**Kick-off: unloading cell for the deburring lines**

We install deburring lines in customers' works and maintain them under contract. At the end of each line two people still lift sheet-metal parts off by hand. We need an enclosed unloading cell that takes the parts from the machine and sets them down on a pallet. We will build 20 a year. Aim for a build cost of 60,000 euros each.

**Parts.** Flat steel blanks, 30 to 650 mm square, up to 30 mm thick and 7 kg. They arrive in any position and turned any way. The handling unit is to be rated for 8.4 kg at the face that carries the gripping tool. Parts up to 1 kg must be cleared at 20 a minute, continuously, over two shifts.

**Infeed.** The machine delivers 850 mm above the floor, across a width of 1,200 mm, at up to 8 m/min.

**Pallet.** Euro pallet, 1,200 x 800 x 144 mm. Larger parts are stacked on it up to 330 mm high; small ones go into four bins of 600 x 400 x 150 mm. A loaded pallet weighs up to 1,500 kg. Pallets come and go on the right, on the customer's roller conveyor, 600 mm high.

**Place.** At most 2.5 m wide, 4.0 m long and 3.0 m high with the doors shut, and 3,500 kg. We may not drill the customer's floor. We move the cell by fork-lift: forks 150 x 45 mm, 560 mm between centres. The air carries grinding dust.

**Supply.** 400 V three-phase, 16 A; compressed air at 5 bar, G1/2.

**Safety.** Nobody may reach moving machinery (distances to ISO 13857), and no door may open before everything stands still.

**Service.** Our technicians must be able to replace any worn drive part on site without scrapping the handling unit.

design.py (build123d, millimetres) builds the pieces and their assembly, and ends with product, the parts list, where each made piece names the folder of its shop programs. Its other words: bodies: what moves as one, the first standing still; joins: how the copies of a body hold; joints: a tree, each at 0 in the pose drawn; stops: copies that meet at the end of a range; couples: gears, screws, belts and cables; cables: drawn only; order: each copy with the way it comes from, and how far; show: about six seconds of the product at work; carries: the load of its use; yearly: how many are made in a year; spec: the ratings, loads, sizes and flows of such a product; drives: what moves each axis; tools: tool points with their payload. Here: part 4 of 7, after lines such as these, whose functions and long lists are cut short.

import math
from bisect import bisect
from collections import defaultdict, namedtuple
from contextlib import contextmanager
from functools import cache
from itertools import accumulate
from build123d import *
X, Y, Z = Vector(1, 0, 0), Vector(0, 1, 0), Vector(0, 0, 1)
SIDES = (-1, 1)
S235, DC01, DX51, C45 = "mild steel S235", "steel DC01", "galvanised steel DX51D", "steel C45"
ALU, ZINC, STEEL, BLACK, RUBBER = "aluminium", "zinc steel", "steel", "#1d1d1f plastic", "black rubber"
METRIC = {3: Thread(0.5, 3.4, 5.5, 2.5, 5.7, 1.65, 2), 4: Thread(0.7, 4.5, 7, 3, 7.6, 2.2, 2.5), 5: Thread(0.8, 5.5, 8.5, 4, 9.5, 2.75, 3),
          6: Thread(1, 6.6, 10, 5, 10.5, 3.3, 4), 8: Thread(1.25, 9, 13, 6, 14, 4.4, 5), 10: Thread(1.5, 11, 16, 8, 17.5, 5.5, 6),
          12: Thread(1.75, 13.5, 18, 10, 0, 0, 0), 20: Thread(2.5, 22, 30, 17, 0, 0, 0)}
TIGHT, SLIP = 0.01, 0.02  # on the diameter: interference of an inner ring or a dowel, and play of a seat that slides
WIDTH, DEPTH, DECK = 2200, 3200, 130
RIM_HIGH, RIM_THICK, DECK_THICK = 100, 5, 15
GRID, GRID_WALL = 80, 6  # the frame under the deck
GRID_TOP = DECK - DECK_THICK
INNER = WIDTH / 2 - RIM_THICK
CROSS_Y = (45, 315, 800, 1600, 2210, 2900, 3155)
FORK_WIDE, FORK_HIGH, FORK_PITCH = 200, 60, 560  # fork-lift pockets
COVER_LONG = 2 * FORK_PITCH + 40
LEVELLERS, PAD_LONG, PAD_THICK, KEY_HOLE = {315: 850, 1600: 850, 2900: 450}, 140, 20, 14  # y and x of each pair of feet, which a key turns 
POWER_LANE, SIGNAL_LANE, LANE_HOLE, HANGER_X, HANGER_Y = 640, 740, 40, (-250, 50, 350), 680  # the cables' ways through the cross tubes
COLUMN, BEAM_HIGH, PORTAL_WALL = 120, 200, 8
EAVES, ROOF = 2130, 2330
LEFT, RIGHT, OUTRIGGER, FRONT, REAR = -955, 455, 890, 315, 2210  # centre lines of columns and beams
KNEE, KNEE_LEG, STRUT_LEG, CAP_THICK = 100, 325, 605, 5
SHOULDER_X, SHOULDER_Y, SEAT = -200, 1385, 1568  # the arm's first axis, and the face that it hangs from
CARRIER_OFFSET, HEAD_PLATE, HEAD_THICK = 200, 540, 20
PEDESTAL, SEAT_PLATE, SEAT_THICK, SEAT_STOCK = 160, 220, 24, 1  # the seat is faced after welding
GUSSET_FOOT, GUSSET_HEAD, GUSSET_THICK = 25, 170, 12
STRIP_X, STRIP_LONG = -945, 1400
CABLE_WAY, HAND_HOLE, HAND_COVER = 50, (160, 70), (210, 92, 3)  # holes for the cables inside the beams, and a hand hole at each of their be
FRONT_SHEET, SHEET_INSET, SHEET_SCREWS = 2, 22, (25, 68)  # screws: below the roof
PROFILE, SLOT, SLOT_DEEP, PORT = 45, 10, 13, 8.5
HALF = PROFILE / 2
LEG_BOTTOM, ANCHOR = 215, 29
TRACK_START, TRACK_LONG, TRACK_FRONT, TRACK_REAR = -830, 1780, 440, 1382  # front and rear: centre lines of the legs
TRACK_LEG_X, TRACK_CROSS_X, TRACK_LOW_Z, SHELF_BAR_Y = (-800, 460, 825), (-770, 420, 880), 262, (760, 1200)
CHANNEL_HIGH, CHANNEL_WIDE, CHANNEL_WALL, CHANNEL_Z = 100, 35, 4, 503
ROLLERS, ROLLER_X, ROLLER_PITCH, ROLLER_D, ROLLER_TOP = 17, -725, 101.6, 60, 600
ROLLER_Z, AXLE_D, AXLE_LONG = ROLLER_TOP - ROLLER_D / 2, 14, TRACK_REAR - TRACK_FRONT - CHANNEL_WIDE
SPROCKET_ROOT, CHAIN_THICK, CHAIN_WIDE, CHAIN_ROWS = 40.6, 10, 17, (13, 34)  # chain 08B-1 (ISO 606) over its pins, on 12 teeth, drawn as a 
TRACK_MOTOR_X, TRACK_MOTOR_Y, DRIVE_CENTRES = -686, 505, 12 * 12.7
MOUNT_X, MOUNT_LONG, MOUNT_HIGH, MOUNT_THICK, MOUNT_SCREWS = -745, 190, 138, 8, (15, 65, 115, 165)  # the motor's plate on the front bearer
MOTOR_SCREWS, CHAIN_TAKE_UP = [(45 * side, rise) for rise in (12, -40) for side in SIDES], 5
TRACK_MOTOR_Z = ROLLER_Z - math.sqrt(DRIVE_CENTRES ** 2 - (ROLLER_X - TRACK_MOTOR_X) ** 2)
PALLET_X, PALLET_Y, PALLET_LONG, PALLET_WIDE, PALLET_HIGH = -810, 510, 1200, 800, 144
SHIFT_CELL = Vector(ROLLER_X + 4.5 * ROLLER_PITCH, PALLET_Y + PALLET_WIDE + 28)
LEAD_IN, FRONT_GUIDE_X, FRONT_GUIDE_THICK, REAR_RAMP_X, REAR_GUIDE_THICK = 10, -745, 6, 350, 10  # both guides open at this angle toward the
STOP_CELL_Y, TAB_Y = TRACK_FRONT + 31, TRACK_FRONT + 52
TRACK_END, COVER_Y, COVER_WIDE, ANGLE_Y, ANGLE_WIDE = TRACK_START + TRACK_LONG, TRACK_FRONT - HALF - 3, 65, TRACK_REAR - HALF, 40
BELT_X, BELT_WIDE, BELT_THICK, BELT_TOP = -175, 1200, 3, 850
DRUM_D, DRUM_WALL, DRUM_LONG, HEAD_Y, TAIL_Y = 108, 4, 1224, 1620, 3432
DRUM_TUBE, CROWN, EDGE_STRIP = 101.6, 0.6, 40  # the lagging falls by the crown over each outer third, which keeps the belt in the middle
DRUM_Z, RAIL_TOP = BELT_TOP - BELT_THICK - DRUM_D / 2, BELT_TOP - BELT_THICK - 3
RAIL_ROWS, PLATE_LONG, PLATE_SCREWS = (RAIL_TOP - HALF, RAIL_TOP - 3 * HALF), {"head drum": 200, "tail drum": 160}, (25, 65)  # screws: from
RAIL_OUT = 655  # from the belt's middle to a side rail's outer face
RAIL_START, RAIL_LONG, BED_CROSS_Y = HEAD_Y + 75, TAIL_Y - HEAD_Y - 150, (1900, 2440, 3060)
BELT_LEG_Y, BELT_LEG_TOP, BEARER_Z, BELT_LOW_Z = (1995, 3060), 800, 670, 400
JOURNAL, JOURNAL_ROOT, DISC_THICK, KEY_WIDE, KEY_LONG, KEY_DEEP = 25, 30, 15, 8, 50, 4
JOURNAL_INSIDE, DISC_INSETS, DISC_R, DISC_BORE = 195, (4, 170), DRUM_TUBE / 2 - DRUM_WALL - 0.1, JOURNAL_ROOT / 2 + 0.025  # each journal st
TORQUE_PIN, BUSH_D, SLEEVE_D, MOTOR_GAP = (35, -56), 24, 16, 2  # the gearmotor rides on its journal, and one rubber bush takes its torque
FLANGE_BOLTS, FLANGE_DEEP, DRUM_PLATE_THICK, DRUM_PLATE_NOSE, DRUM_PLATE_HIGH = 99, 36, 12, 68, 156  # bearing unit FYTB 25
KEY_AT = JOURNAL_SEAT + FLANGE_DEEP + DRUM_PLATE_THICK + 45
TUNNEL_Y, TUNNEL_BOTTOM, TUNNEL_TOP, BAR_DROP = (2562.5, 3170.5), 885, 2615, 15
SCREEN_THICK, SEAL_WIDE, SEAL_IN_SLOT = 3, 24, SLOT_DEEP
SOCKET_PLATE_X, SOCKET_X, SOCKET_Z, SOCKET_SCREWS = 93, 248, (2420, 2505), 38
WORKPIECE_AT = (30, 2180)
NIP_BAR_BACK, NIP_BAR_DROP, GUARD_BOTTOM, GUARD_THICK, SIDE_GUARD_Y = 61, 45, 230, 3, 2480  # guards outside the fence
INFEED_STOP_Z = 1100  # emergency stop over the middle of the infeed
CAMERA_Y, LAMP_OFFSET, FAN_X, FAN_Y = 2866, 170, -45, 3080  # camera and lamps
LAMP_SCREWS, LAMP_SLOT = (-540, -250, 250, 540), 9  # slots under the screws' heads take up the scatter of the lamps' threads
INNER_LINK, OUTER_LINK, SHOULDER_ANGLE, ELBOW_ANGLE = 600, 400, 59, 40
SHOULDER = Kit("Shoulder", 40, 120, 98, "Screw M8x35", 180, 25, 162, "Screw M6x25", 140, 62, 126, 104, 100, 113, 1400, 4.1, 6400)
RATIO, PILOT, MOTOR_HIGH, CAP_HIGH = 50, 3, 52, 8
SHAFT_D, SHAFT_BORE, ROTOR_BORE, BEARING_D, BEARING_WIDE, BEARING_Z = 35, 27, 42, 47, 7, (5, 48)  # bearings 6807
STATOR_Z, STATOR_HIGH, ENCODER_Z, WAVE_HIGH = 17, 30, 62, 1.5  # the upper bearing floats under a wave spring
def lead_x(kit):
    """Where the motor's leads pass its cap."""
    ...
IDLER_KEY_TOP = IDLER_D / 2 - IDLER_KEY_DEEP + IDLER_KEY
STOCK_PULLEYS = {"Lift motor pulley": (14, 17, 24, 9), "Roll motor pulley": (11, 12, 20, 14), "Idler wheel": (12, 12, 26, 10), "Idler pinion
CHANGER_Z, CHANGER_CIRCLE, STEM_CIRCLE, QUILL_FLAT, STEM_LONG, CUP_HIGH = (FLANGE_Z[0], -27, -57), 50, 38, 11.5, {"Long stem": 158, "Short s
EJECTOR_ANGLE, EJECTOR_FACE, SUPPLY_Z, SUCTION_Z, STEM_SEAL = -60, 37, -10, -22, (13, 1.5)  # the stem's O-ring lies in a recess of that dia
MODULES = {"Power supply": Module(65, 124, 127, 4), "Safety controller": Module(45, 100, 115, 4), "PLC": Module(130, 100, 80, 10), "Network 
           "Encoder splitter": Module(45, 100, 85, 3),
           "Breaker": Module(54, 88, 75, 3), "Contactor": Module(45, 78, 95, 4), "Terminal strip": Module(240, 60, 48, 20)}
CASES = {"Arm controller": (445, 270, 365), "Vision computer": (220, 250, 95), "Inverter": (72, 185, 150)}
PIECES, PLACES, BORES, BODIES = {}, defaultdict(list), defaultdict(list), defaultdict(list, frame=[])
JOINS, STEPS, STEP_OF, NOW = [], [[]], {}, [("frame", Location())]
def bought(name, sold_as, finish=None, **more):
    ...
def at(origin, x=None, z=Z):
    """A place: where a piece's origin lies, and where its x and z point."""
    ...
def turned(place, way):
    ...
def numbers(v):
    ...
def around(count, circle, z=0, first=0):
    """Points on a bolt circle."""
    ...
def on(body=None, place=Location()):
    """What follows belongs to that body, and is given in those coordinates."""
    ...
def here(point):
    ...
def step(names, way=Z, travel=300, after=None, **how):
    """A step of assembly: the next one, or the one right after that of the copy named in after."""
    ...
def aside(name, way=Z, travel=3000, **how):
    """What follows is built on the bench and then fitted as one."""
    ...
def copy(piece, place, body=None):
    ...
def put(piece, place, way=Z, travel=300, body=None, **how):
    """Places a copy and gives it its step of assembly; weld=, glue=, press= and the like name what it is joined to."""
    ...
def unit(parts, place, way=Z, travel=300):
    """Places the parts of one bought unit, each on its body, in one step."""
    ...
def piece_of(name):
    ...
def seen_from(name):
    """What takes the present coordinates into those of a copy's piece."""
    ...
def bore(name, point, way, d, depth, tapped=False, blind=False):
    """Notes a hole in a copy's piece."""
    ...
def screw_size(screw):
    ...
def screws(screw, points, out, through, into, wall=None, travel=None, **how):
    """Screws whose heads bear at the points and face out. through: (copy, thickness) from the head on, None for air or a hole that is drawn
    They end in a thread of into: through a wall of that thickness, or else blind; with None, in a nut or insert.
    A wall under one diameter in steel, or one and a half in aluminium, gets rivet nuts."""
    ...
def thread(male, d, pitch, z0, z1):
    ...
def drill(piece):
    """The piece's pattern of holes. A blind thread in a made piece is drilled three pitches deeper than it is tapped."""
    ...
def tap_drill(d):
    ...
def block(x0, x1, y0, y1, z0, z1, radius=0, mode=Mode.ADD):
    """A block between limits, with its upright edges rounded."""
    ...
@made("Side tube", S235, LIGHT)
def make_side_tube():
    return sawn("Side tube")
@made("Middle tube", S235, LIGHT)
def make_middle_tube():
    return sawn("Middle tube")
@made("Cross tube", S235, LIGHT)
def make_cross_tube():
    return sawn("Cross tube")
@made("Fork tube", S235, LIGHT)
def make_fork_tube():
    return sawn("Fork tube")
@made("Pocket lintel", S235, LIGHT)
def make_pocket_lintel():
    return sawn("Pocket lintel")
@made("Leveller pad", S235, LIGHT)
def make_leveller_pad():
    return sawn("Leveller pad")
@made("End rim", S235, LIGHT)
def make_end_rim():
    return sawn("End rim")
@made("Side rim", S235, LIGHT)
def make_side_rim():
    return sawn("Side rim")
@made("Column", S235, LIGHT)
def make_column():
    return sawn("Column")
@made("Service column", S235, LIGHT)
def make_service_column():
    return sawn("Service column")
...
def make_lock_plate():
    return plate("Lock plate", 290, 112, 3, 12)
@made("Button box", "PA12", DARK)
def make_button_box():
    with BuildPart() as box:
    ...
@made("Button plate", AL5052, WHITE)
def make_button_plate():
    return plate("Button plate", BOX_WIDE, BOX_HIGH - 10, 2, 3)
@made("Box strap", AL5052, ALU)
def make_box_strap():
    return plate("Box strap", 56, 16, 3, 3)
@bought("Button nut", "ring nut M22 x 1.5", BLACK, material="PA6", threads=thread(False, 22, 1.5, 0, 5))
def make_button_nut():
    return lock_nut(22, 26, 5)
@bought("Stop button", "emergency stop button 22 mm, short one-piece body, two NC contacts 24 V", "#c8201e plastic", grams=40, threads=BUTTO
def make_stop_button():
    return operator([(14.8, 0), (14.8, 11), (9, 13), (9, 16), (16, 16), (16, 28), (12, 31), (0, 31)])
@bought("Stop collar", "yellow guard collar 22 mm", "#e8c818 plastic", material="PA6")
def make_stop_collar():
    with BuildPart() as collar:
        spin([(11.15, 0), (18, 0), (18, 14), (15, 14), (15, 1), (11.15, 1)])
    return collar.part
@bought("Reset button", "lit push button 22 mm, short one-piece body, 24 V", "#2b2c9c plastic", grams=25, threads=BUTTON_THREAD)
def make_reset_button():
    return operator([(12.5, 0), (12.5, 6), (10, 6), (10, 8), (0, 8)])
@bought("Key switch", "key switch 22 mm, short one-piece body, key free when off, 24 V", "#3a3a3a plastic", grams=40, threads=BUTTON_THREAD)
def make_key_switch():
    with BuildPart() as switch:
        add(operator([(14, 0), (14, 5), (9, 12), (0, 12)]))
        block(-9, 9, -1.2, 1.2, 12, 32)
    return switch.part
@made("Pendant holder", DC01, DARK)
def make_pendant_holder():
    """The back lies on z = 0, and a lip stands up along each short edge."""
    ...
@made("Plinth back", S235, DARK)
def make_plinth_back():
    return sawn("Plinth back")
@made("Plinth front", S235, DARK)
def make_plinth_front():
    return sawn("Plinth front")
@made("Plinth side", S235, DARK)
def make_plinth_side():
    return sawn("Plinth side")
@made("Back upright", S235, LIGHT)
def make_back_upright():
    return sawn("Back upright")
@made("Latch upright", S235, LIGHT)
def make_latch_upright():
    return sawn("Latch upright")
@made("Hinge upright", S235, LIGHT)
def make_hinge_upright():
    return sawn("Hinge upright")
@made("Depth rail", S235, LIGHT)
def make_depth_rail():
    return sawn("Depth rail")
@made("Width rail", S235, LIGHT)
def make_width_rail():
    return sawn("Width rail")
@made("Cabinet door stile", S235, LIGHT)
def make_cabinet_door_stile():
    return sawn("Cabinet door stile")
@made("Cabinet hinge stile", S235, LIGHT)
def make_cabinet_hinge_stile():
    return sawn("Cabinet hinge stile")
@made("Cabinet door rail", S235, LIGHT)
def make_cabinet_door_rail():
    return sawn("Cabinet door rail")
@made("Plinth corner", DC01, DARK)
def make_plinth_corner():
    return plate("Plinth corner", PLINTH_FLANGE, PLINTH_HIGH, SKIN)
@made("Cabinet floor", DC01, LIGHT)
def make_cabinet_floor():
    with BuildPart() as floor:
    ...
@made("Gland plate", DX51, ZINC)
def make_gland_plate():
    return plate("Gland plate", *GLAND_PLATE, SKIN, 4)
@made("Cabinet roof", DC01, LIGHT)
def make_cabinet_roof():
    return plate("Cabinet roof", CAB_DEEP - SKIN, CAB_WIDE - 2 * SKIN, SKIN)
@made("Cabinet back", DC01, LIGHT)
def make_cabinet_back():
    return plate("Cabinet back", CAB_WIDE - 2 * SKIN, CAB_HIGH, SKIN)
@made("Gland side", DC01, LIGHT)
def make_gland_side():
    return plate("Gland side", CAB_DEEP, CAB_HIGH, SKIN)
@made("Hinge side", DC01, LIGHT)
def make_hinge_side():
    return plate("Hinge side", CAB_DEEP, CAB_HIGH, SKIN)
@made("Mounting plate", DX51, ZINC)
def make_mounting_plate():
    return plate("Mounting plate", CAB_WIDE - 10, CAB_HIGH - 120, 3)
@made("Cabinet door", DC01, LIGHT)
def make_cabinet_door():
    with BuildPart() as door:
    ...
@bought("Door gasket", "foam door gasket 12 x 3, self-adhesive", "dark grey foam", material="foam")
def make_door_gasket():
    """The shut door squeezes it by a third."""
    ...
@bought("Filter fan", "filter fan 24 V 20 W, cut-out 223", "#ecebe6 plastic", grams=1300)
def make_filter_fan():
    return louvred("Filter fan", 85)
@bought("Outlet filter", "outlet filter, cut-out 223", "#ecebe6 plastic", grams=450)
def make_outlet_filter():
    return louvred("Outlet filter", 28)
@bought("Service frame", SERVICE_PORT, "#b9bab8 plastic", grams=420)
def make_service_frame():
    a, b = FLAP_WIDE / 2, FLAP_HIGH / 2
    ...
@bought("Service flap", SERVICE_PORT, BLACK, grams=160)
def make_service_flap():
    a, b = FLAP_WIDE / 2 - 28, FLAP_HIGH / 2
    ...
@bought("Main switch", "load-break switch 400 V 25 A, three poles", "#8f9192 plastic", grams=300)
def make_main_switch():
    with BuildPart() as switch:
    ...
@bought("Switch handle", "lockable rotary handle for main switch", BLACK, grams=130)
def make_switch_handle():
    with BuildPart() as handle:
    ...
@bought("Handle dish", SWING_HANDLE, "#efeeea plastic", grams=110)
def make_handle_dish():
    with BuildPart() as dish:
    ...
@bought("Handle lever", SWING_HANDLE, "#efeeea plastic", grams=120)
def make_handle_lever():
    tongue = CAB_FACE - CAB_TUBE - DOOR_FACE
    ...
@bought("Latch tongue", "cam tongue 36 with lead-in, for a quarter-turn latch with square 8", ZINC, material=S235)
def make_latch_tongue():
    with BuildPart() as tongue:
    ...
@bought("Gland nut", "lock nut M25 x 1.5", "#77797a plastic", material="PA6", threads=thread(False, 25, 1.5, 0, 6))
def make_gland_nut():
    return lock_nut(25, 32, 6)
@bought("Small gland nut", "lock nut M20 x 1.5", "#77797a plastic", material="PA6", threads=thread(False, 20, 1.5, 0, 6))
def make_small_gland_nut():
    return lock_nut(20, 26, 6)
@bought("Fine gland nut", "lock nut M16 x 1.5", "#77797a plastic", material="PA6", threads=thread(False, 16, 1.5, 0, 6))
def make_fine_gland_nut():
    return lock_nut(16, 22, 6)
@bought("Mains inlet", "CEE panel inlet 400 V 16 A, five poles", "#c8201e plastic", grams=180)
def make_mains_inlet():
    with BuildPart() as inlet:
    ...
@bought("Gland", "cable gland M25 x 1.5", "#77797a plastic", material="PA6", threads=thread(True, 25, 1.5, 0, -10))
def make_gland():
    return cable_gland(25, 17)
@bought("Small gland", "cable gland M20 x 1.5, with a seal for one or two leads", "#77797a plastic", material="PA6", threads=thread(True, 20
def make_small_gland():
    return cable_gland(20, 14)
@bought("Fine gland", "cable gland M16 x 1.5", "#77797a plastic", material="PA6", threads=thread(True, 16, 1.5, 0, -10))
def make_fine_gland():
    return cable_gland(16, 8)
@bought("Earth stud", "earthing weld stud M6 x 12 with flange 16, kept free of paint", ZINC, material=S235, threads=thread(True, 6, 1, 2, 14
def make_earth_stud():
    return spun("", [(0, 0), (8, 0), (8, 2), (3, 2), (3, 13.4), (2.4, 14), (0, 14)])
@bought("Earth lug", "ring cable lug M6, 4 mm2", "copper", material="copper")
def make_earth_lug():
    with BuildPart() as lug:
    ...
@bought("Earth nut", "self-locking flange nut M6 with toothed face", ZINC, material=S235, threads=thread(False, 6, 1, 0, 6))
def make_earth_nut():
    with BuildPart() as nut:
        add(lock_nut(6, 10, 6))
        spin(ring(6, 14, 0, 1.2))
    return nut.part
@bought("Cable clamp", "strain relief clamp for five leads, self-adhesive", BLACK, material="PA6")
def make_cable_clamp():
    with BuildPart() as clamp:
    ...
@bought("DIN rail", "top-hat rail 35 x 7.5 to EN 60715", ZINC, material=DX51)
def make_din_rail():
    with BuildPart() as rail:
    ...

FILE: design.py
def din_module(piece):
    """A device that snaps onto a top-hat rail, with a row of terminals above and below."""
    wide, high, deep, poles = MODULES[piece]
    with BuildPart() as device:
        block(0, wide, -high / 2, high / 2, 7.5, 0.7 * deep)
        block(0, wide, -high / 4, high / 4, 0.7 * deep, deep)
        for side in SIDES:
            block(0, wide, *sorted((side * 17, side * 20.5)), 7.5, 26, mode=Mode.SUBTRACT)
            with BuildSketch(Plane.YZ):  # catch
                Polygon(*[(side * y, z) for y, z in ((17.5, 26), (17.5, 6.5), (16.9, 6.5), (17.6, 4), (19, 4), (19, 26))[::side]], align=None)
            extrude(amount=wide, dir=X)
        with Locations((wide / 2, 0, 0.7 * deep)), GridLocations(wide / poles, 0.75 * high, poles, 2):
            Cylinder(2, 10, mode=Mode.SUBTRACT)
    return device.part


@bought("Power supply", "DIN rail power supply 400 V to 24 V 20 A", ALU, grams=900)
def make_power_supply():
    return din_module("Power supply")


@bought("Safety controller", "safety controller 24 V, two channels, with delayed outputs for the drives and the guard locks", "#e8c818 plastic", grams=350)
def make_safety_controller():
    return din_module("Safety controller")


@bought("PLC", "PLC 24 V with 32 inputs and outputs", "#55595e plastic", grams=600)
def make_plc():
    return din_module("PLC")


@bought("Network switch", "Ethernet switch 24 V, 5 ports", "#55595e plastic", grams=250)
def make_network_switch():
    return din_module("Network switch")


@bought("Encoder splitter", "encoder signal splitter 24 V, RS-422, one input and three outputs", "#55595e plastic", grams=150)
def make_encoder_splitter():
    return din_module("Encoder splitter")


@bought("Breaker", "circuit breaker 400 V C10, three poles", "#e4e4e0 plastic", grams=380)
def make_breaker():
    return din_module("Breaker")


@bought("Contactor", "safety contactor 400 V 18 A, coil 24 V", "#8f9192 plastic", grams=420)
def make_contactor():
    return din_module("Contactor")


@bought("Terminal strip", "terminal strip 2.5 mm2, 40 ways, with 6 A fuse terminals, and earth terminals that grip the rail", "#9a9c9c plastic", grams=500)
def make_terminal_strip():
    return din_module("Terminal strip")


def cased(piece):
    """A case with a fixing flange above and below, and cooling slots."""
    wide, high, deep = CASES[piece]
    with BuildPart() as case:
        block(-wide / 2, wide / 2, -high / 2 - 16, high / 2 + 16, 0, 3, 4)
        block(-wide / 2, wide / 2, -high / 2, high / 2, 3, deep, 4)
        with Locations((0, high / 4, deep)), GridLocations(0, 9, 1, 6):
            Box(0.7 * wide, 4, 4, mode=Mode.SUBTRACT)
        drill(piece)
    return case.part


@bought("Arm controller", "robot controller 400 V 3 kW with 24 V logic supply, four servo amplifiers, brake output, belt tracking, safe stop 1 and safe limited position", "#55595e paint", grams=38000)
def make_arm_controller():
    return cased("Arm controller")


@bought("Vision computer", "industrial PC 24 V 90 W", "#2c2d30 paint", grams=4200)
def make_vision_computer():
    return cased("Vision computer")


@bought("Inverter", "frequency inverter 400 V 0.55 kW with fieldbus, encoder input and safe torque off", "#55595e plastic", grams=1400)
def make_inverter():
    return cased("Inverter")


# ---------------------------------------------------------------- where each copy goes, what holds it, and the order of assembly

JOINTS, COUPLES, STOPS, DRIVES = [], [], [], []


def joint(name, kind, parent, moves, point, axis, **more):
    JOINTS.append({"name": name, "type": kind, "on": parent, "moves": moves, "at": here(point), "axis": numbers(turned(NOW[-1][1], axis)), **more})

# Base and portal are one MIG weldment, painted after welding.
grid_z, fork_y = GRID_TOP - GRID / 2, [DEPTH / 2 + side * FORK_PITCH / 2 for side in SIDES]
forks, side_tubes, lintels, middle_tubes = [], {}, {}, {}
for side in SIDES:
    x, along = side * (INNER - GRID / 2), Y * side
    if not forks:
        forks.append(put("Fork tube", at((-INNER, fork_y[0], GRID_TOP - GRID + FORK_HIGH / 2))))
    middle_tubes[side] = put("Middle tube", at((x, DEPTH / 2 - side * (FORK_PITCH - FORK_WIDE) / 2, grid_z), along), weld=forks)
    if len(forks) == 1:
        forks.append(put("Fork tube", at((-INNER, fork_y[1], GRID_TOP - GRID + FORK_HIGH / 2)), weld=middle_tubes[side]))
    for end, fork, y in zip(SIDES, forks, fork_y):
        side_tubes[side, end] = put("Side tube", at((x, y + end * FORK_WIDE / 2, grid_z), Y * end, Z * side * end), weld=fork)
        lintels[side, end] = put("Pocket lintel", at((x, y - side * FORK_WIDE / 2, GRID_TOP - (GRID - FORK_HIGH) / 2), along), weld=[fork, middle_tubes[side]])
cross_tubes = {}
for y in CROSS_Y:
    ends = [middle_tubes[side] if y == DEPTH / 2 else side_tubes[side, 1 if y > DEPTH / 2 else -1] for side in SIDES]
    cross_tubes[y] = put("Cross tube", at((GRID - INNER, y, grid_z)), weld=ends)
pads = {}
for x, y in ((side * x, y) for y, x in LEVELLERS.items() for side in SIDES):
    pads[x, y] = put("Leveller pad", at((x - PAD_LONG / 2, y, GRID_TOP - GRID - PAD_THICK / 2)), -Z, weld=cross_tubes[y])
    bore(pads[x, y], (x, y, GRID_TOP - GRID - PAD_THICK), Z, 20, PAD_THICK, tapped=True)
    bore(cross_tubes[y], (x, y, GRID_TOP - GRID), Z, 22, GRID_WALL)
    bore(cross_tubes[y], (x, y, GRID_TOP), -Z, KEY_HOLE, GRID_WALL)
decks = {side: put(name, at((min(side * INNER, 0), RIM_THICK, GRID_TOP)), weld=[side_tubes[side, -1], side_tubes[side, 1], *cross_tubes.values()])
         for side, name in zip(SIDES, ("Left deck", "Right deck"))}
for end in SIDES:
    put("End rim", at((-WIDTH / 2, DEPTH / 2 + end * (DEPTH - RIM_THICK) / 2, DECK - RIM_HIGH / 2)), Y * end, weld=list(decks.values()))
    for side in SIDES:
        put("Side rim", at((side * (WIDTH - RIM_THICK) / 2, DEPTH / 2 + end * COVER_LONG / 2, DECK - RIM_HIGH / 2), Y * end), X * side, weld=[decks[side], side_tubes[side, end]])


def deck_under(x):
    return decks[1 if x > 0 else -1]


columns = {(x, y): put("Service column" if (x, y) == (LEFT, REAR) else "Column", at((x, y, DECK), Z, X), weld=deck_under(x))
           for x, y in ((LEFT, FRONT), (RIGHT, FRONT), (LEFT, REAR), (OUTRIGGER, REAR))}
beam_z = EAVES + BEAM_HIGH / 2
front_beam = put("Front beam", at((LEFT, FRONT, beam_z)), weld=[columns[LEFT, FRONT], columns[RIGHT, FRONT]])
left_beam = put("Left beam", at((LEFT, REAR, beam_z), -Y), weld=[front_beam, columns[LEFT, FRONT], columns[LEFT, REAR]])
rear_beam = put("Rear beam", at((OUTRIGGER + COLUMN / 2, REAR, beam_z), -X), weld=[left_beam, columns[LEFT, REAR], columns[OUTRIGGER, REAR]])
right_beam = put("Right beam", at((RIGHT, FRONT, beam_z), Y), weld=[front_beam, rear_beam, columns[RIGHT, FRONT]])
put("Beam cap", at((OUTRIGGER + COLUMN / 2, REAR - COLUMN / 2, EAVES), Y, X), X, weld=rear_beam)
carriers = [put("Carrier beam", at((LEFT + COLUMN / 2, SHOULDER_Y + side * CARRIER_OFFSET, beam_z)), weld=[left_beam, right_beam]) for side in SIDES]


def brace(piece, corner, toward, level, leg, other):
    """A 45 degree brace from a column to the beam above (leg up) or the deck below."""
    rise = Z if leg > 0 else -Z
    start = Vector(*corner, level - leg) + toward * COLUMN / 2
    put(piece, at(start, toward + rise, (toward + rise).cross(rise - toward)), (toward - rise).normalized(), 100, weld=[columns[corner], other])


for corner, toward, beam in (((LEFT, FRONT), X, front_beam), ((LEFT, FRONT), Y, left_beam), ((RIGHT, FRONT), -X, front_beam), ((RIGHT, FRONT), Y, right_beam),
                             ((LEFT, REAR), -Y, left_beam), ((LEFT, REAR), X, rear_beam), ((OUTRIGGER, REAR), -X, rear_beam)):
    brace("Knee brace", corner, toward, EAVES, KNEE_LEG, beam)
brace("Strut", (OUTRIGGER, REAR), -X, DECK, -STRUT_LEG, decks[1])
with on(place=Pos(SHOULDER_X, SHOULDER_Y, 0)), aside("pedestal", -Z):
    head_plate = put("Head plate", at((-HEAD_PLATE / 2, -HEAD_PLATE / 2, EAVES - HEAD_THICK)))
    pedestal = put("Pedestal tube", at((0, 0, SEAT + SEAT_THICK), Z, X), -Z, weld=head_plate)
    seat_plate = put("Seat plate", at((-SEAT_PLATE / 2, -SEAT_PLATE / 2, SEAT)), -Z, weld=pedestal)
    for out in (X, Y, -X, -Y):
        put("Gusset", at(out * PEDESTAL / 2 - out.cross(Z) * GUSSET_THICK / 2 + Z * (SEAT + SEAT_THICK), out, out.cross(Z)), out, weld=[pedestal, head_plate, seat_plate])
STEPS[-1][-1]["travel"] = 700
JOINS.extend([head_plate, carrier, "weld"] for carrier in carriers)
put("Roof mesh", at((LEFT, FRONT, ROOF)), weld=[front_beam, rear_beam, *carriers])
step([copy("Levelling foot", at((x, y, 0))) for x, y in pads], -Z, 100)
for x, y in pads:
    bore(deck_under(x), (x, y, DECK), -Z, KEY_HOLE, DECK_THICK)
    put("Deck plug", at((x, y, DECK)), Z, 20, press=deck_under(x))
for x in HANGER_X:
    put("Cable hanger", at((x, HANGER_Y, GRID_TOP)), -Z, 120, glue=deck_under(x))

for side in SIDES:
    out, x = X * side, side * WIDTH / 2
    cover = put("Pocket cover", at((x - side * RIM_THICK, DEPTH / 2 - side * (COVER_LONG - 1) / 2, DECK - RIM_HIGH), Y * side, out), out)
    for offset, holder in ((-FORK_PITCH, side_tubes[side, -1]), (0, middle_tubes[side]), (FORK_PITCH, side_tubes[side, 1])):
        screws("Button screw M6x12", [(x, DEPTH / 2 + offset, grid_z + 25 * row) for row in SIDES], out, [(cover, RIM_THICK)], holder, GRID_WALL)
    for end, y in zip(SIDES, fork_y):
        screws("Button screw M6x12", [(x, y, GRID_TOP - (GRID - FORK_HIGH) / 2)], out, [(cover, RIM_THICK)], lintels[side, end])
put("Light strip", at((STRIP_X, FRONT - COLUMN / 2 + 12, ROOF)), glue=front_beam)
sheet_face = FRONT - COLUMN / 2 - FRONT_SHEET
front_sheet = put("Front sheet", at((LEFT - COLUMN / 2, FRONT - COLUMN / 2, EAVES), X, -Y), -Y)
screws("Button screw M5x10", [(x + side * (COLUMN / 2 - SHEET_INSET), sheet_face, ROOF - drop) for side, x in zip(SIDES, (LEFT, RIGHT)) for drop in SHEET_SCREWS], -Y,
       [(front_sheet, FRONT_SHEET)], front_beam, PORTAL_WALL)
for beam in (rear_beam, right_beam):
    (middle, out), (long, wide, thick) = hand_hole(piece_of(beam)), HAND_COVER
    with on(place=PLACES[piece_of(beam)][0] * at(middle, X, out)):
        lid = put("Hand hole cover", at((-long / 2, -wide / 2, 0)), Z, 100)
        screws("Button screw M6x12", [(end * (long + HAND_HOLE[0]) / 4, 0, thick) for end in SIDES], Z, [(lid, thick)], beam, PORTAL_WALL)


def centre_screw(point, out, through, into):
    """The profiles' own joint: a screw through one profile into the tapped port of the next."""
    grip = sum(thickness for _, thickness in through)
    screws(f"Flange screw M10x{70 if grip < 60 else 110}", [point], out, through, into)

def slot_screws(screw, points, out, through, profile):
    """Screws into hammer-head nuts in a profile's slot."""
    d, grip, along = screw_size(screw)[0], sum(thickness for _, thickness in through), turned(seen_from(profile).inverse(), X)
    PIECES.setdefault(f"Slot nut M{d}", {"bought": f"hammer-head nut M{d} for slot 10", "finish": ZINC, "material": S235, "threads": thread(False, d, METRIC[d].pitch, -1, -10.5)})
    for mouth in (Vector(point) - out * grip for point in points):
        put(f"Slot nut M{d}", at(mouth, along, out), out, SLOT_DEEP, after=profile, turn={"at": here(mouth), "axis": numbers(turned(NOW[-1][1], out)), "angle": 90})
    screws(screw, points, out, through, None)


def stand(leg, x, y, toward):
    bore(leg, (x, y, LEG_BOTTOM), Z, 10, 26, tapped=True, blind=True)
    return put("Frame foot", at((x, y, DECK), toward), -Z, 30), Vector(x, y, DECK + 8) + toward * ANCHOR


def anchor(feet):
    for foot, point in feet:
        screws("Screw M8x20", [point], Z, [(foot, 8)], deck_under(point.X), DECK_THICK, path=[Z * 22, Y * 60, X * 800] if point.X == TRACK_LEG_X[1] + ANCHOR else [Z * 22])


# Belt conveyor
belt_feet, drum_parts = [], {}
with on(place=Pos(BELT_X, 0, 0)), aside("belt conveyor", path=[Z * 470, Y * 2600]):
    rails, bearers = {}, {}
    rails[-1] = put("Belt rail", at((HALF - RAIL_OUT, RAIL_START, RAIL_TOP - PROFILE), Y))
    bed_bars = [put("Bed cross bar", at((PROFILE - RAIL_OUT, y, RAIL_ROWS[0]))) for y in BED_CROSS_Y]
    rails[1] = put("Belt rail", at((RAIL_OUT - HALF, RAIL_START, RAIL_TOP - PROFILE), Y), X)
    for side in SIDES:
        for bar, y in zip(bed_bars, BED_CROSS_Y):
            centre_screw((side * RAIL_OUT, y, RAIL_ROWS[0]), X * side, [(rails[side], PROFILE)], bar)
    bed = put("Belt bed", at((-RAIL_OUT, RAIL_START, RAIL_TOP)))
    for side in SIDES:
        strip = put("Belt edge strip", at((side * (RAIL_OUT - HALF), RAIL_START, RAIL_TOP + 5), Y))
        slot_screws("Button screw M6x16", [(side * (RAIL_OUT - HALF), y, RAIL_TOP + 7) for y in (1940, 2380, 2820, 3120)], Z, [(strip, 4), (bed, 3)], rails[side])
    legs = {}
    for side in SIDES:
        out, x = X * side, side * (RAIL_OUT + HALF)
        legs[side, 0] = put("Front belt leg", at((x, BELT_LEG_Y[0], LEG_BOTTOM), Z, X), out)
        slot_screws("Flange screw M8x55", [(x + side * HALF, BELT_LEG_Y[0], RAIL_ROWS[1])], out, [(legs[side, 0], PROFILE)], rails[side])
        bearers[side] = put("Belt bearer", at((x, BELT_LEG_Y[0] + HALF, BEARER_Z), Y), out)
        for row in SIDES:
            centre_screw((x, BELT_LEG_Y[0] - HALF, BEARER_Z + row * HALF), -Y, [(legs[side, 0], PROFILE)], bearers[side])
        legs[side, 1] = put("Rear belt leg", at((x, BELT_LEG_Y[1], LEG_BOTTOM), Z, X), -Z)
        centre_screw((x, BELT_LEG_Y[1], BEARER_Z + PROFILE), Z, [(bearers[side], 2 * PROFILE)], legs[side, 1])
    for k, y in enumerate(BELT_LEG_Y):
        bar = put("Wide bar", at((-RAIL_OUT, y, BELT_LOW_Z)), -Z)
        for side in SIDES:
            centre_screw((side * (RAIL_OUT + PROFILE), y, BELT_LOW_Z), X * side, [(legs[side, k], PROFILE)], bar)
            belt_feet.append(stand(legs[side, k], side * (RAIL_OUT + HALF), y, -Y))
    for drum, y, inward in (("head drum", HEAD_Y, Y), ("tail drum", TAIL_Y, -Y)):
        with on(drum), aside(drum, -inward, 300):
            shell, journals = put("Drum tube", at((-DRUM_LONG / 2, y, DRUM_Z))), {}
            for side in SIDES:
                with on(place=at((side * DRUM_LONG / 2, y, DRUM_Z), Z, X * side)):
                    with aside(f"{drum} journal {side + 2}", Z, 250):
                        journals[side] = put("Drive journal" if drum == "head drum" and side == 1 else "Drum journal", at((0, 0, 0)))
                        discs = [put("Drum disc", at((0, 0, -inset - DISC_THICK)), -Z, weld=journals[side]) for inset in DISC_INSETS]
                    JOINS.extend([disc, shell, "weld"] for disc in discs)
                    for out in around(4, 2):  # the inner disc is plug-welded
                        bore(shell, out * DRUM_TUBE / 2 - Z * (DISC_INSETS[1] + DISC_THICK / 2), -out, 10, DRUM_WALL + 0.5)
            drum_parts[drum] = put("Drum lagging", at((-DRUM_LONG / 2, y, DRUM_Z), Z, X), glue=shell, in_place="wound")
        for side in SIDES:
            out, driven, face = X * side, drum == "head drum" and side == 1, Vector(side * RAIL_OUT, y, DRUM_Z)
            outside = face + out * DRUM_PLATE_THICK
            with aside(f"{drum} side {side + 2}", out, 200):
                if drum == "head drum":
                    side_plate = put("Drive plate" if driven else "Bearing plate", at(face, inward, out))
                else:
                    side_plate = put("Tail plate", at(face if side < 0 else outside, inward, -X))
                housing, insert = unit([("Bearing housing", "frame"), ("Bearing insert", drum)], at(face, inward, -out), -out)
                screws("Screw M10x25", [face - out * 14 + Y * end * FLANGE_BOLTS / 2 for end in SIDES], -out, [(housing, 14)], side_plate, DRUM_PLATE_THICK)
                if driven:
                    pin = face + Vector(-MOTOR_GAP, *TORQUE_PIN)
                    bore(side_plate, pin + X * MOTOR_GAP, X, BUSH_D, DRUM_PLATE_THICK)
                    bush = unit([("Torque bush", "frame"), ("Torque sleeve", "frame")], at(pin, Y, X), X)
                    JOINS.append([bush[0], side_plate, "press"])
            with on(drum, at(face, inward, -out)):
                for way in around(3, 2)[1:]:
                    bore(insert, way * 17.2 + Z * (FLANGE_DEEP - 4.5), -way, 6, 5.5, tapped=True)
                    put("Bearing set screw", at(way * ((JOURNAL - SLIP) / 2 + 6) + Z * (FLANGE_DEEP - 4.5), Z, way), way, 10)
            if driven:
                put("Drum key", at((DRUM_LONG / 2 + KEY_AT, y, DRUM_Z + JOURNAL / 2 - KEY_DEEP)), body=drum, press=journals[side])
                belt_motor = unit([("Belt gearmotor", "frame"), ("Belt motor hub", drum)], at(outside + X * MOTOR_GAP, Y, X), X)
                screws("Screw M10x30", [pin], -X, [(None, DRUM_PLATE_THICK + 2 * MOTOR_GAP)], belt_motor[0])
            slot_screws("Flange screw M8x22", [Vector(outside.X, y, z) + inward * (PLATE_LONG[drum] - back) for back in PLATE_SCREWS for z in RAIL_ROWS], out,
                        [(side_plate if drum == "head drum" else None, DRUM_PLATE_THICK)], rails[side])
            drum_parts[drum, side] = side_plate
    nip_bar = put("Nip bar", at((-RAIL_OUT, TAIL_Y - NIP_BAR_BACK, DRUM_Z - NIP_BAR_DROP)), -Z)
    for side in SIDES:
        screws("Button screw M5x20", [(side * (RAIL_OUT + DRUM_PLATE_THICK), TAIL_Y - NIP_BAR_BACK + 10 * end, DRUM_Z - NIP_BAR_DROP) for end in SIDES], X * side,
               [(drum_parts["tail drum", side], DRUM_PLATE_THICK)], nip_bar)
    belt = put("Belt", at((0, HEAD_Y, DRUM_Z), Y, X), in_place="wound")
    for side in SIDES:
        out, y = X * side, TAIL_Y - PLATE_LONG["tail drum"] - 22
        pusher = put("Tension block", at((side * (RAIL_OUT + 10), y, RAIL_TOP - PROFILE - 35), Z, out), out)
        slot_screws("Screw M8x30", [(side * (RAIL_OUT + 20), y, z) for z in RAIL_ROWS], out, [(pusher, 20)], rails[side])
        mouth = Vector(side * (RAIL_OUT + 10), y - 15, RAIL_TOP - PROFILE)
        bore(pusher, mouth, Y, 8, 30, tapped=True)
        put("Tension screw", at(mouth - Y * 13, z=-Y), -Y, 52)
        put("Tension nut", at(mouth, Z, -Y), -Y, 20)
    guard = put("Nip guard", at((-RAIL_OUT - DRUM_PLATE_THICK - 3, HEAD_Y - DRUM_PLATE_NOSE, DRUM_Z - 193), X, -Y), -Y)
    for side in SIDES:
        screws("Button screw M4x10", [(side * (RAIL_OUT + DRUM_PLATE_THICK / 2), HEAD_Y - DRUM_PLATE_NOSE - 3, DRUM_Z - drop) for drop in (20, 42)], -Y, [(guard, 3)], drum_parts["head drum", side])
    # Two sheets keep people from crawling in under the belt
    back, left = BELT_LEG_Y[1] + HALF + GUARD_THICK, -RAIL_OUT - PROFILE - GUARD_THICK
    rear_guard = put("Rear guard", at((-RAIL_OUT - PROFILE, back, GUARD_BOTTOM), X, -Y), Y)
    for side in SIDES:
        slot_screws("Button screw M6x12", [(side * (RAIL_OUT + HALF), back, z) for z in (290, 560)], Y, [(rear_guard, GUARD_THICK)], legs[side, 1])
    side_guard = put("Side guard", at((left, SIDE_GUARD_Y, GUARD_BOTTOM), Y, X), -X)
    bore(side_guard, (left, BELT_LEG_Y[1], BELT_LOW_Z), X, 24, GUARD_THICK)
    slot_screws("Button screw M6x12", [(left, y, BEARER_Z + row * HALF) for y in (2510, 2980) for row in SIDES], -X, [(side_guard, GUARD_THICK)], bearers[-1])
    slot_screws("Button screw M6x12", [(left, BELT_LEG_Y[1], 290)], -X, [(side_guard, GUARD_THICK)], legs[-1, 1])
    joint("belt", "hinge", "frame", "head drum", (0, HEAD_Y, DRUM_Z), X)
    joint("tail drum", "hinge", "frame", "tail drum", (0, TAIL_Y, DRUM_Z), X)
anchor([(foot, point + X * BELT_X) for foot, point in belt_feet])
COUPLES.append({"follows": "tail drum", "drive": "belt", "between": [drum_parts["tail drum"], drum_parts["head drum"]], "belt": belt})
DRIVES.append({"joint": "belt", "by": belt_motor, "rated": 60, "peak": 100, "speed": 180})

# Camera tunnel
with on(place=Pos(BELT_X, 0, 0)):
    post_x, low, high = RAIL_OUT + HALF, TUNNEL_BOTTOM + HALF, TUNNEL_TOP - HALF
    with aside("camera tunnel", Z, 2200):
        posts, top_bars = {}, {}
        walls = [("Front screen", "Wide", (-1, 0), (1, 0)), ("Right screen", "Deep", (1, 0), (1, 1)), ("Rear screen", "Wide", (1, 1), (-1, 1)), ("Left screen", "Deep", (-1, 1), (-1, 0))]
        corner = {(side, k): Vector(side * post_x, y, 0) for side in SIDES for k, y in enumerate(TUNNEL_Y)}
        for _, size, a, b in walls:
            along, z = (corner[b] - corner[a]).normalized(), low - BAR_DROP * (size == "Deep")
            if a not in posts:
                posts[a] = put("Tunnel post", at(corner[a] + Z * (BEARER_Z + PROFILE), Z, X))
            bar = put(f"{size} bar", at(corner[a] + along * HALF + Z * z, along))
            if b not in posts:
                posts[b] = put("Tunnel post", at(corner[b] + Z * (BEARER_Z + PROFILE), Z, X), along)
            for end, out in ((a, -along), (b, along)):
                centre_screw(corner[end] + out * HALF + Z * z, out, [(posts[end], PROFILE)], bar)
        screens = {}
        for name, size, a, b in walls:
            along, drop = (corner[b] - corner[a]).normalized(), BAR_DROP * (size == "Deep")
            with on(place=at(corner[a] + along * HALF + Z * (low + HALF - drop), along, along.cross(Z))), aside(f"screen {len(top_bars) + 1}", Y, 1800):
                screens[name] = put(name, at((-SEAL_IN_SLOT / 2, -SEAL_IN_SLOT / 2, -SCREEN_THICK / 2)))
                put("Wide seal" if size == "Wide" else "Side seal", at((0, 0, 0)), in_place="opened")
            top_bars[a] = put(f"{size} bar", at(corner[a] + along * HALF + Z * (high - drop), along))
            for end, out in ((a, -along), (b, along)):
                if (end, size) != ((1, 0), "Deep"):
                    centre_screw(corner[end] + out * HALF + Z * (high - drop), out, [(posts[end], PROFILE)], top_bars[a])
        infeed_stop = Vector(0, TUNNEL_Y[1] + SCREEN_THICK / 2, INFEED_STOP_Z)
        bore(screens["Rear screen"], infeed_stop, -Y, 22.3, SCREEN_THICK)
        put("Stop collar", at(infeed_stop, X, Y), Y, 40)
        put("Stop button", at(infeed_stop + Y, X, Y), Y, 40)
        put("Button nut", at(infeed_stop - Y * (SCREEN_THICK + 5), X, Y), -Y, 40)
        face_y = TUNNEL_Y[0] - HALF
        with aside("socket plate", -Y, 100):
            socket_plate = put("Socket plate", at((SOCKET_PLATE_X - BELT_X, face_y, ROOF - 20), X, -Y))
            for z in SOCKET_Z:
                centre = Vector(SOCKET_X - BELT_X, face_y, z)
                bore(socket_plate, centre, -Y, 41, 4)
                bore(screens["Front screen"], centre + Y * (HALF - SCREEN_THICK / 2), Y, 30, SCREEN_THICK)
                socket = put("Camera socket", at(centre, X, -Y), Y)
                screws("Button screw M6x10", [centre + Vector(end * SOCKET_SCREWS, -4, 0) for end in SIDES], -Y, [(socket_plate, 4)], socket, 6)
        centre_screw((post_x, face_y - 4, high - BAR_DROP), -Y, [(socket_plate, 4), (posts[1, 0], PROFILE)], top_bars[1, 0])
        slot_screws("Button screw M6x16", [(x - BELT_X, face_y - 4, high) for x in (165, 340)], -Y, [(socket_plate, 4)], top_bars[-1, 0])
        slot_screws("Button screw M6x16", [(post_x, face_y - 4, z) for z in (2400, 2520)], -Y, [(socket_plate, 4)], posts[1, 0])
        with aside("tunnel roof", Z, 300):
            roof = put("Tunnel roof", at((-post_x - HALF, face_y, TUNNEL_TOP)))
            camera = put("Camera", at((0, CAMERA_Y, TUNNEL_TOP)), -Z)
            screws("Button screw M4x10", [p + Y * CAMERA_Y for p in around(4, 60, TUNNEL_TOP + 4, 45)], Z, [(roof, 4)], camera)
            for end in SIDES:
                lamp = put("Line lamp", at((0, CAMERA_Y + end * LAMP_OFFSET, TUNNEL_TOP)), -Z)
                screws("Button screw M6x16", [(x, CAMERA_Y + end * LAMP_OFFSET, TUNNEL_TOP + 4) for x in LAMP_SCREWS], Z, [(None, 4)], lamp)
            fan_at = Vector(FAN_X - BELT_X, FAN_Y, TUNNEL_TOP + 4)
            fan = put("Roof fan", at(fan_at))
            bore(roof, fan_at, -Z, 84, 4)
            screws("Screw M4x25", [fan_at + p for p in around(2, 98, 14)], Z, [(fan, 14)], roof, 4)
        for k, a in enumerate(((-1, 0), (1, 1))):
            slot_screws("Button screw M6x16", [(x, TUNNEL_Y[k], TUNNEL_TOP + 4) for x in (-560, -180, 180, 560)], Z, [(roof, 4)], top_bars[a])
    for (side, k), post in posts.items():
        centre_screw(corner[side, k] + Z * (BEARER_Z - PROFILE), -Z, [(bearers[side], 2 * PROFILE)], post)
        slot_screws("Flange screw M8x55", [corner[side, k] + Vector(side * HALF, 0, RAIL_ROWS[1])], X * side, [(post, PROFILE)], rails[side])
put("Workpiece", at((*WORKPIECE_AT, BELT_TOP), X.rotate(Axis.Z, 35)), Z, 20, rests=belt)

# Pallet track
track_y, bearer_z, channel_top = dict(zip(SIDES, (TRACK_FRONT, TRACK_REAR))), CHANNEL_Z - HALF, CHANNEL_Z + CHANNEL_HIGH
with aside("pallet track", X, 2300):
    def cross_bar(piece, x, z, ends):
        bar = put(piece, at((x, TRACK_FRONT + HALF, z), Y), -Z)
        for end in SIDES:
            centre_screw((x, track_y[end] + end * HALF, z), Y * end, [(ends[end], PROFILE)], bar)
        return bar

    track_bearers = {-1: put("Track bearer", at((TRACK_START, TRACK_FRONT, bearer_z)))}
    upper = [put("Track cross bar", at((x, TRACK_FRONT + HALF, bearer_z), Y)) for x in TRACK_CROSS_X]
    track_bearers[1] = put("Track bearer", at((TRACK_START, TRACK_REAR, bearer_z)), Y)
    channels, track_legs = {}, defaultdict(dict)
    for end, name in zip(SIDES, ("Front channel", "Rear channel")):
        for bar, x in zip(upper, TRACK_CROSS_X):
            centre_screw((x, track_y[end] + end * HALF, bearer_z), Y * end, [(track_bearers[end], PROFILE)], bar)
        channels[end] = put(name, at((TRACK_START, track_y[end] - end * CHANNEL_WIDE / 2, CHANNEL_Z + CHANNEL_HIGH / 2), X, Y * end))
        for x in TRACK_LEG_X:
            track_legs[x][end] = put("Track leg", at((x, track_y[end], LEG_BOTTOM), Z, X), -Z)
            bore(channels[end], (x, track_y[end], channel_top), -Z, 12, CHANNEL_WALL)  # for the key
            centre_screw((x, track_y[end], CHANNEL_Z + CHANNEL_WALL), Z, [(channels[end], CHANNEL_WALL), (track_bearers[end], PROFILE)], track_legs[x][end])
    lower = [cross_bar("Shelf cross bar" if k else "Track cross bar", x, TRACK_LOW_Z, track_legs[x]) for k, x in enumerate(TRACK_LEG_X)]
    track_feet = [stand(track_legs[x][end], x, track_y[end], X) for end in SIDES for x in TRACK_LEG_X]
    shelf_bars = [put("Shelf bar", at((TRACK_LEG_X[1] + HALF, y, TRACK_LOW_Z)), -Z) for y in SHELF_BAR_Y]
    for bar, y in zip(shelf_bars, SHELF_BAR_Y):
        for k, side in zip((1, 2), SIDES):
            centre_screw((TRACK_LEG_X[k] + side * HALF, y, TRACK_LOW_Z), X * side, [(lower[k], PROFILE)], bar)
    shelf_top = TRACK_LOW_Z + HALF + 5
    with aside("shelf", path=[Z * 10, X * 700]):
        shelf = put("Shelf", at((TRACK_LEG_X[1] - HALF, TRACK_REAR - HALF - 545, shelf_top - 5)))
        junction = put("Junction box", at((680, 1230, shelf_top)))
        screws("Screw M4x16", [(680 + 37 * end, 1230, shelf_top + 4) for end in SIDES], Z, [(junction, 4)], shelf, 5)
    for k in (1, 2):
        slot_screws("Button screw M6x16", [(TRACK_LEG_X[k], y, shelf_top) for y in (860, 1300)], Z, [(shelf, 5)], lower[k])
    mount_face, motor_feet = TRACK_FRONT + HALF + MOUNT_THICK, [(TRACK_MOTOR_X + x, TRACK_MOTOR_Z + z) for x, z in MOTOR_SCREWS]
    motor_plate = put("Track motor plate", at((MOUNT_X, mount_face, CHANNEL_Z - MOUNT_HIGH), X, -Y), Y, 100)
    slot_screws("Button screw M8x20", [(MOUNT_X + x, mount_face, bearer_z) for x in MOUNT_SCREWS], Y, [(motor_plate, MOUNT_THICK)], track_bearers[-1])
    with aside("track drive", -Z, 400):
        track_motor = unit([("Track gearmotor", "frame"), ("Track motor shaft", "track motor")], at((TRACK_MOTOR_X, TRACK_MOTOR_Y, TRACK_MOTOR_Z), X, Y))
        step([copy("Motor spacer", at((x, mount_face, z), Y)) for x, z in motor_feet], -Y, 50)
    screws("Flange screw M8x55", [(x, TRACK_FRONT + HALF, z) for x, z in motor_feet], -Y, [(None, TRACK_MOTOR_Y - TRACK_FRONT - HALF)], track_motor[0])
    web_y, rollers = TRACK_FRONT + CHANNEL_WIDE / 2, []
    for k in range(ROLLERS):
        x, name = ROLLER_X + k * ROLLER_PITCH, f"roller {k + 1}"
        axle, roller = unit([("Roller axle", "frame"), ("Roller", name)], at((x, web_y, ROLLER_Z), X, Y))
        for end in SIDES:
            screws("Button screw M8x16", [(x, track_y[end] - end * (CHANNEL_WIDE / 2 - CHANNEL_WALL), ROLLER_Z)], Y * end, [(channels[end], CHANNEL_WALL)], axle)
        joint(name, "hinge", "frame", name, (x, web_y, ROLLER_Z), Y)
        if rollers:
            chain = put("Roller chain", at((x - ROLLER_PITCH, web_y + CHAIN_ROWS[(k + 1) % 2], ROLLER_Z), X, Y), in_place="opened")
            COUPLES.append({"follows": name, "drive": f"roller {k}", "between": [roller, rollers[-1]], "belt": chain})
        else:
            chain = put("Drive chain", at((TRACK_MOTOR_X, web_y + CHAIN_ROWS[1], TRACK_MOTOR_Z), Vector(x - TRACK_MOTOR_X, 0, ROLLER_Z - TRACK_MOTOR_Z), Y), in_place="opened")
            COUPLES.append({"follows": name, "drive": "track", "between": [roller, track_motor[1]], "belt": chain})
        rollers.append(roller)
    joint("track", "hinge", "frame", "track motor", (TRACK_MOTOR_X, TRACK_MOTOR_Y, TRACK_MOTOR_Z), Y)
    cover_top, top_x = channel_top + 3, (-670, -380, 40, 380, 780)
    cover = put("Chain cover", at((TRACK_START, COVER_Y, cover_top), X, Y), Z)
    front_guide, guide_top = put("Front pallet guide", at((0, 0, cover_top))), cover_top + FRONT_GUIDE_THICK
    screws("Button screw M6x20", [(x, TRACK_FRONT - 2, guide_top) for x in top_x], Z, [(front_guide, FRONT_GUIDE_THICK), (cover, 3)], channels[-1], CHANNEL_WALL)
    tab = put("Pallet guide", at((-160, TAB_Y, guide_top), -X))  # it stands back from the guide's face
    screws("Button screw M6x25", [(x, TRACK_FRONT + 6, guide_top + 4) for x in (-275, -185)], Z, [(tab, 4), (front_guide, FRONT_GUIDE_THICK), (cover, 3)], channels[-1], CHANNEL_WALL)
    rear_guide = put("Rear pallet guide", at((0, 0, channel_top)))  # behind the pallet
    guide = put("Guide angle", at((TRACK_START, ANGLE_Y, channel_top + REAR_GUIDE_THICK)))
    screws("Button screw M6x25", [(x, TRACK_REAR + 2, channel_top + REAR_GUIDE_THICK + 4) for x in top_x], Z, [(guide, 4), (rear_guide, REAR_GUIDE_THICK)], channels[1], CHANNEL_WALL)
    photocell = put("Photocell", at((-770, STOP_CELL_Y, cover_top)))
    screws("Screw M4x12", [(-770 + 16 * end, STOP_CELL_Y, cover_top + 4) for end in SIDES], Z, [(photocell, 4)], cover, 3)
    shift_cell = SHIFT_CELL + Z * (channel_top + REAR_GUIDE_THICK)
    photocell = put("Photocell", at(shift_cell, -X))
    screws("Screw M4x12", [shift_cell + Vector(16 * end, 0, 4) for end in SIDES], Z, [(photocell, 4)], rear_guide, REAR_GUIDE_THICK)
    with aside("pallet stop", -X, 100):
        stop_plate = put("Stop plate", at((TRACK_START - 10, TRACK_FRONT - HALF, bearer_z - 37.5), Y, X))
        pallet_stops = [put("Pallet stop", at((TRACK_START, y, CHANNEL_Z - PROFILE), Y, X), X, weld=stop_plate) for y in (PALLET_Y, PALLET_Y + PALLET_WIDE - 110)]
    for end in SIDES:
        screws("Button screw M10x30", [(TRACK_START - 10, track_y[end], bearer_z)], -X, [(stop_plate, 10)], track_bearers[end])
        end_cap = put("Track end cap", at((TRACK_END, track_y[end] - HALF, CHANNEL_Z - PROFILE), Y, X), X, 50)
        screws("Button screw M10x30", [(TRACK_END + 3, track_y[end], bearer_z)], X, [(end_cap, 3)], track_bearers[end])
anchor(track_feet)
DRIVES.append({"joint": "track", "by": track_motor, "rated": 40, "peak": 70, "speed": 414})

# Arm; all its screws and set screws go in with thread-locker
def joint_drive(kit, housing, fixed, output):
    """A motor on its reducer, bolted from below into a casting; the output face is z = 0."""
    name, spinning = kit.name, f"{kit.name.lower()} rotor"
    with on(fixed):
        with aside(f"{name.lower()} drive", -Z, 250):
            case, spline = unit([(f"{name} reducer", fixed), (f"{name} flexspline", output)], at((0, 0, 0)))
            with on(place=Pos(0, 0, kit.high)):
                with aside(f"{name.lower()} motor", Z, 100):
                    motor_housing = put(f"{name} motor housing", at((0, 0, 0)))
                    winding = put(f"{name} stator", at((0, 0, 0)), glue=motor_housing)
                    with on(spinning), aside(f"{name.lower()} shaft", Z, 150):
                        shaft = put("Rotor shaft", at((0, 0, 0)))
                        magnets = put(f"{name} rotor", at((0, 0, 0)), glue=shaft)
                        lower, upper = (unit([("Motor bearing outer", fixed), ("Motor bearing inner", spinning)], at((0, 0, z)), Z * end) for z, end in zip(BEARING_Z, SIDES))
                    put("Rotor spacer", at((0, 0, 0)), -Z, 50, spinning)
                    generator = put(f"{name} wave generator", at((0, 0, -kit.high)), -Z, 50, spinning)
                put("Wave spring", at((0, 0, BEARING_Z[1] + BEARING_WIDE)))
                cap = put(f"{name} motor cap", at((0, 0, 0)))
                JOINS.extend([[lower[0], motor_housing, "glue"], [lower[1], shaft, "press"], [upper[1], shaft, "press"], [generator, shaft, "press"]])
                top = MOTOR_HIGH + CAP_HIGH
                screws("Screw M5x70", around(4, kit.motor_circle, top, 45), Z, [(cap, CAP_HIGH), (motor_housing, MOTOR_HIGH)], case)
                bore(cap, (lead_x(kit), 0, top), -Z, 7 if kit is SHOULDER else 5, top - BEARING_Z[1])
                put("Encoder ring", at((0, 0, ENCODER_Z)), body=spinning, glue=shaft)
                head = put("Encoder head", at((0, 0, top)))
                screws("Screw M3x16", [(34, 11 * side, top + 9) for side in SIDES], Z, [(head, 9)], cap, MOTOR_HIGH + CAP_HIGH - BEARING_Z[1] if kit is SHOULDER else CAP_HIGH)
            put("Guide tube", at((0, 0, 0)), -Z, body=output, press=spline)
            put(f"{name} seal", at((0, 0, kit.flange_top - 0.75)), in_place="opened")
        screws(kit.flange_screw, around(8, kit.flange_circle, 11, 22.5), -Z, [(case, kit.flange_top - 11)], housing)
    joint(spinning, "hinge", fixed, spinning, (0, 0, kit.high), Z)
    COUPLES.append({"follows": spinning, "drive": name.lower(), "ratio": -RATIO if fixed == "frame" else RATIO, "between": [generator, spline], "unit": True})
    return spline, [winding, magnets]


def keyed_pulley(pulley, x, z, hub_way):
    """A stock pulley whose set screw bears on its shaft's flat or key."""
    hole, wide, hub, hub_long = STOCK_PULLEYS[pulley]
    name, level = put(pulley, at((x, 0, z), X, hub_way), -Z if "motor" in pulley else Z), z + hub_way.Z * (wide / 2 + hub_long - 3.2)
    bore(name, (x + hub / 2, 0, level), -X, 4, (hub - hole) / 2 + 0.5, tapped=True)
    put("Set screw", at((x + (IDLER_KEY_TOP if "Idler" in pulley else hole / 2 - 0.5) + 5, 0, level), Y, X), X, 10)
    return name


def vacuum_tool(changer_plate, stem, cup):
    top, length = CHANGER_Z[2], STEM_LONG[stem]
    put("Stem seal", at((0, 0, top - STEM_SEAL[1] / 2)), -Z, 20)
    name = put(stem, at((0, 0, top)), -Z)
    screws("Screw M4x16", around(4, STEM_CIRCLE, top - 10, 45), -Z, [(name, 10)], changer_plate)
    bore(name, (0, 0, top), -Z, tap_drill(10), length)
    bore(name, (0, 0, top), -Z, *STEM_SEAL, blind=True)
    bore(name, (0, 0, top - length), Z, 10, 13, tapped=True)
    put(cup, at((0, 0, top - length)), -Z, 20)


BASE_PLACE = Pos(SHOULDER_X, SHOULDER_Y, 0)
INNER_PLACE = BASE_PLACE * Rot(0, 0, SHOULDER_ANGLE)
OUTER_PLACE = INNER_PLACE * Pos(INNER_LINK, 0, 0) * Rot(0, 0, ELBOW_ANGLE)
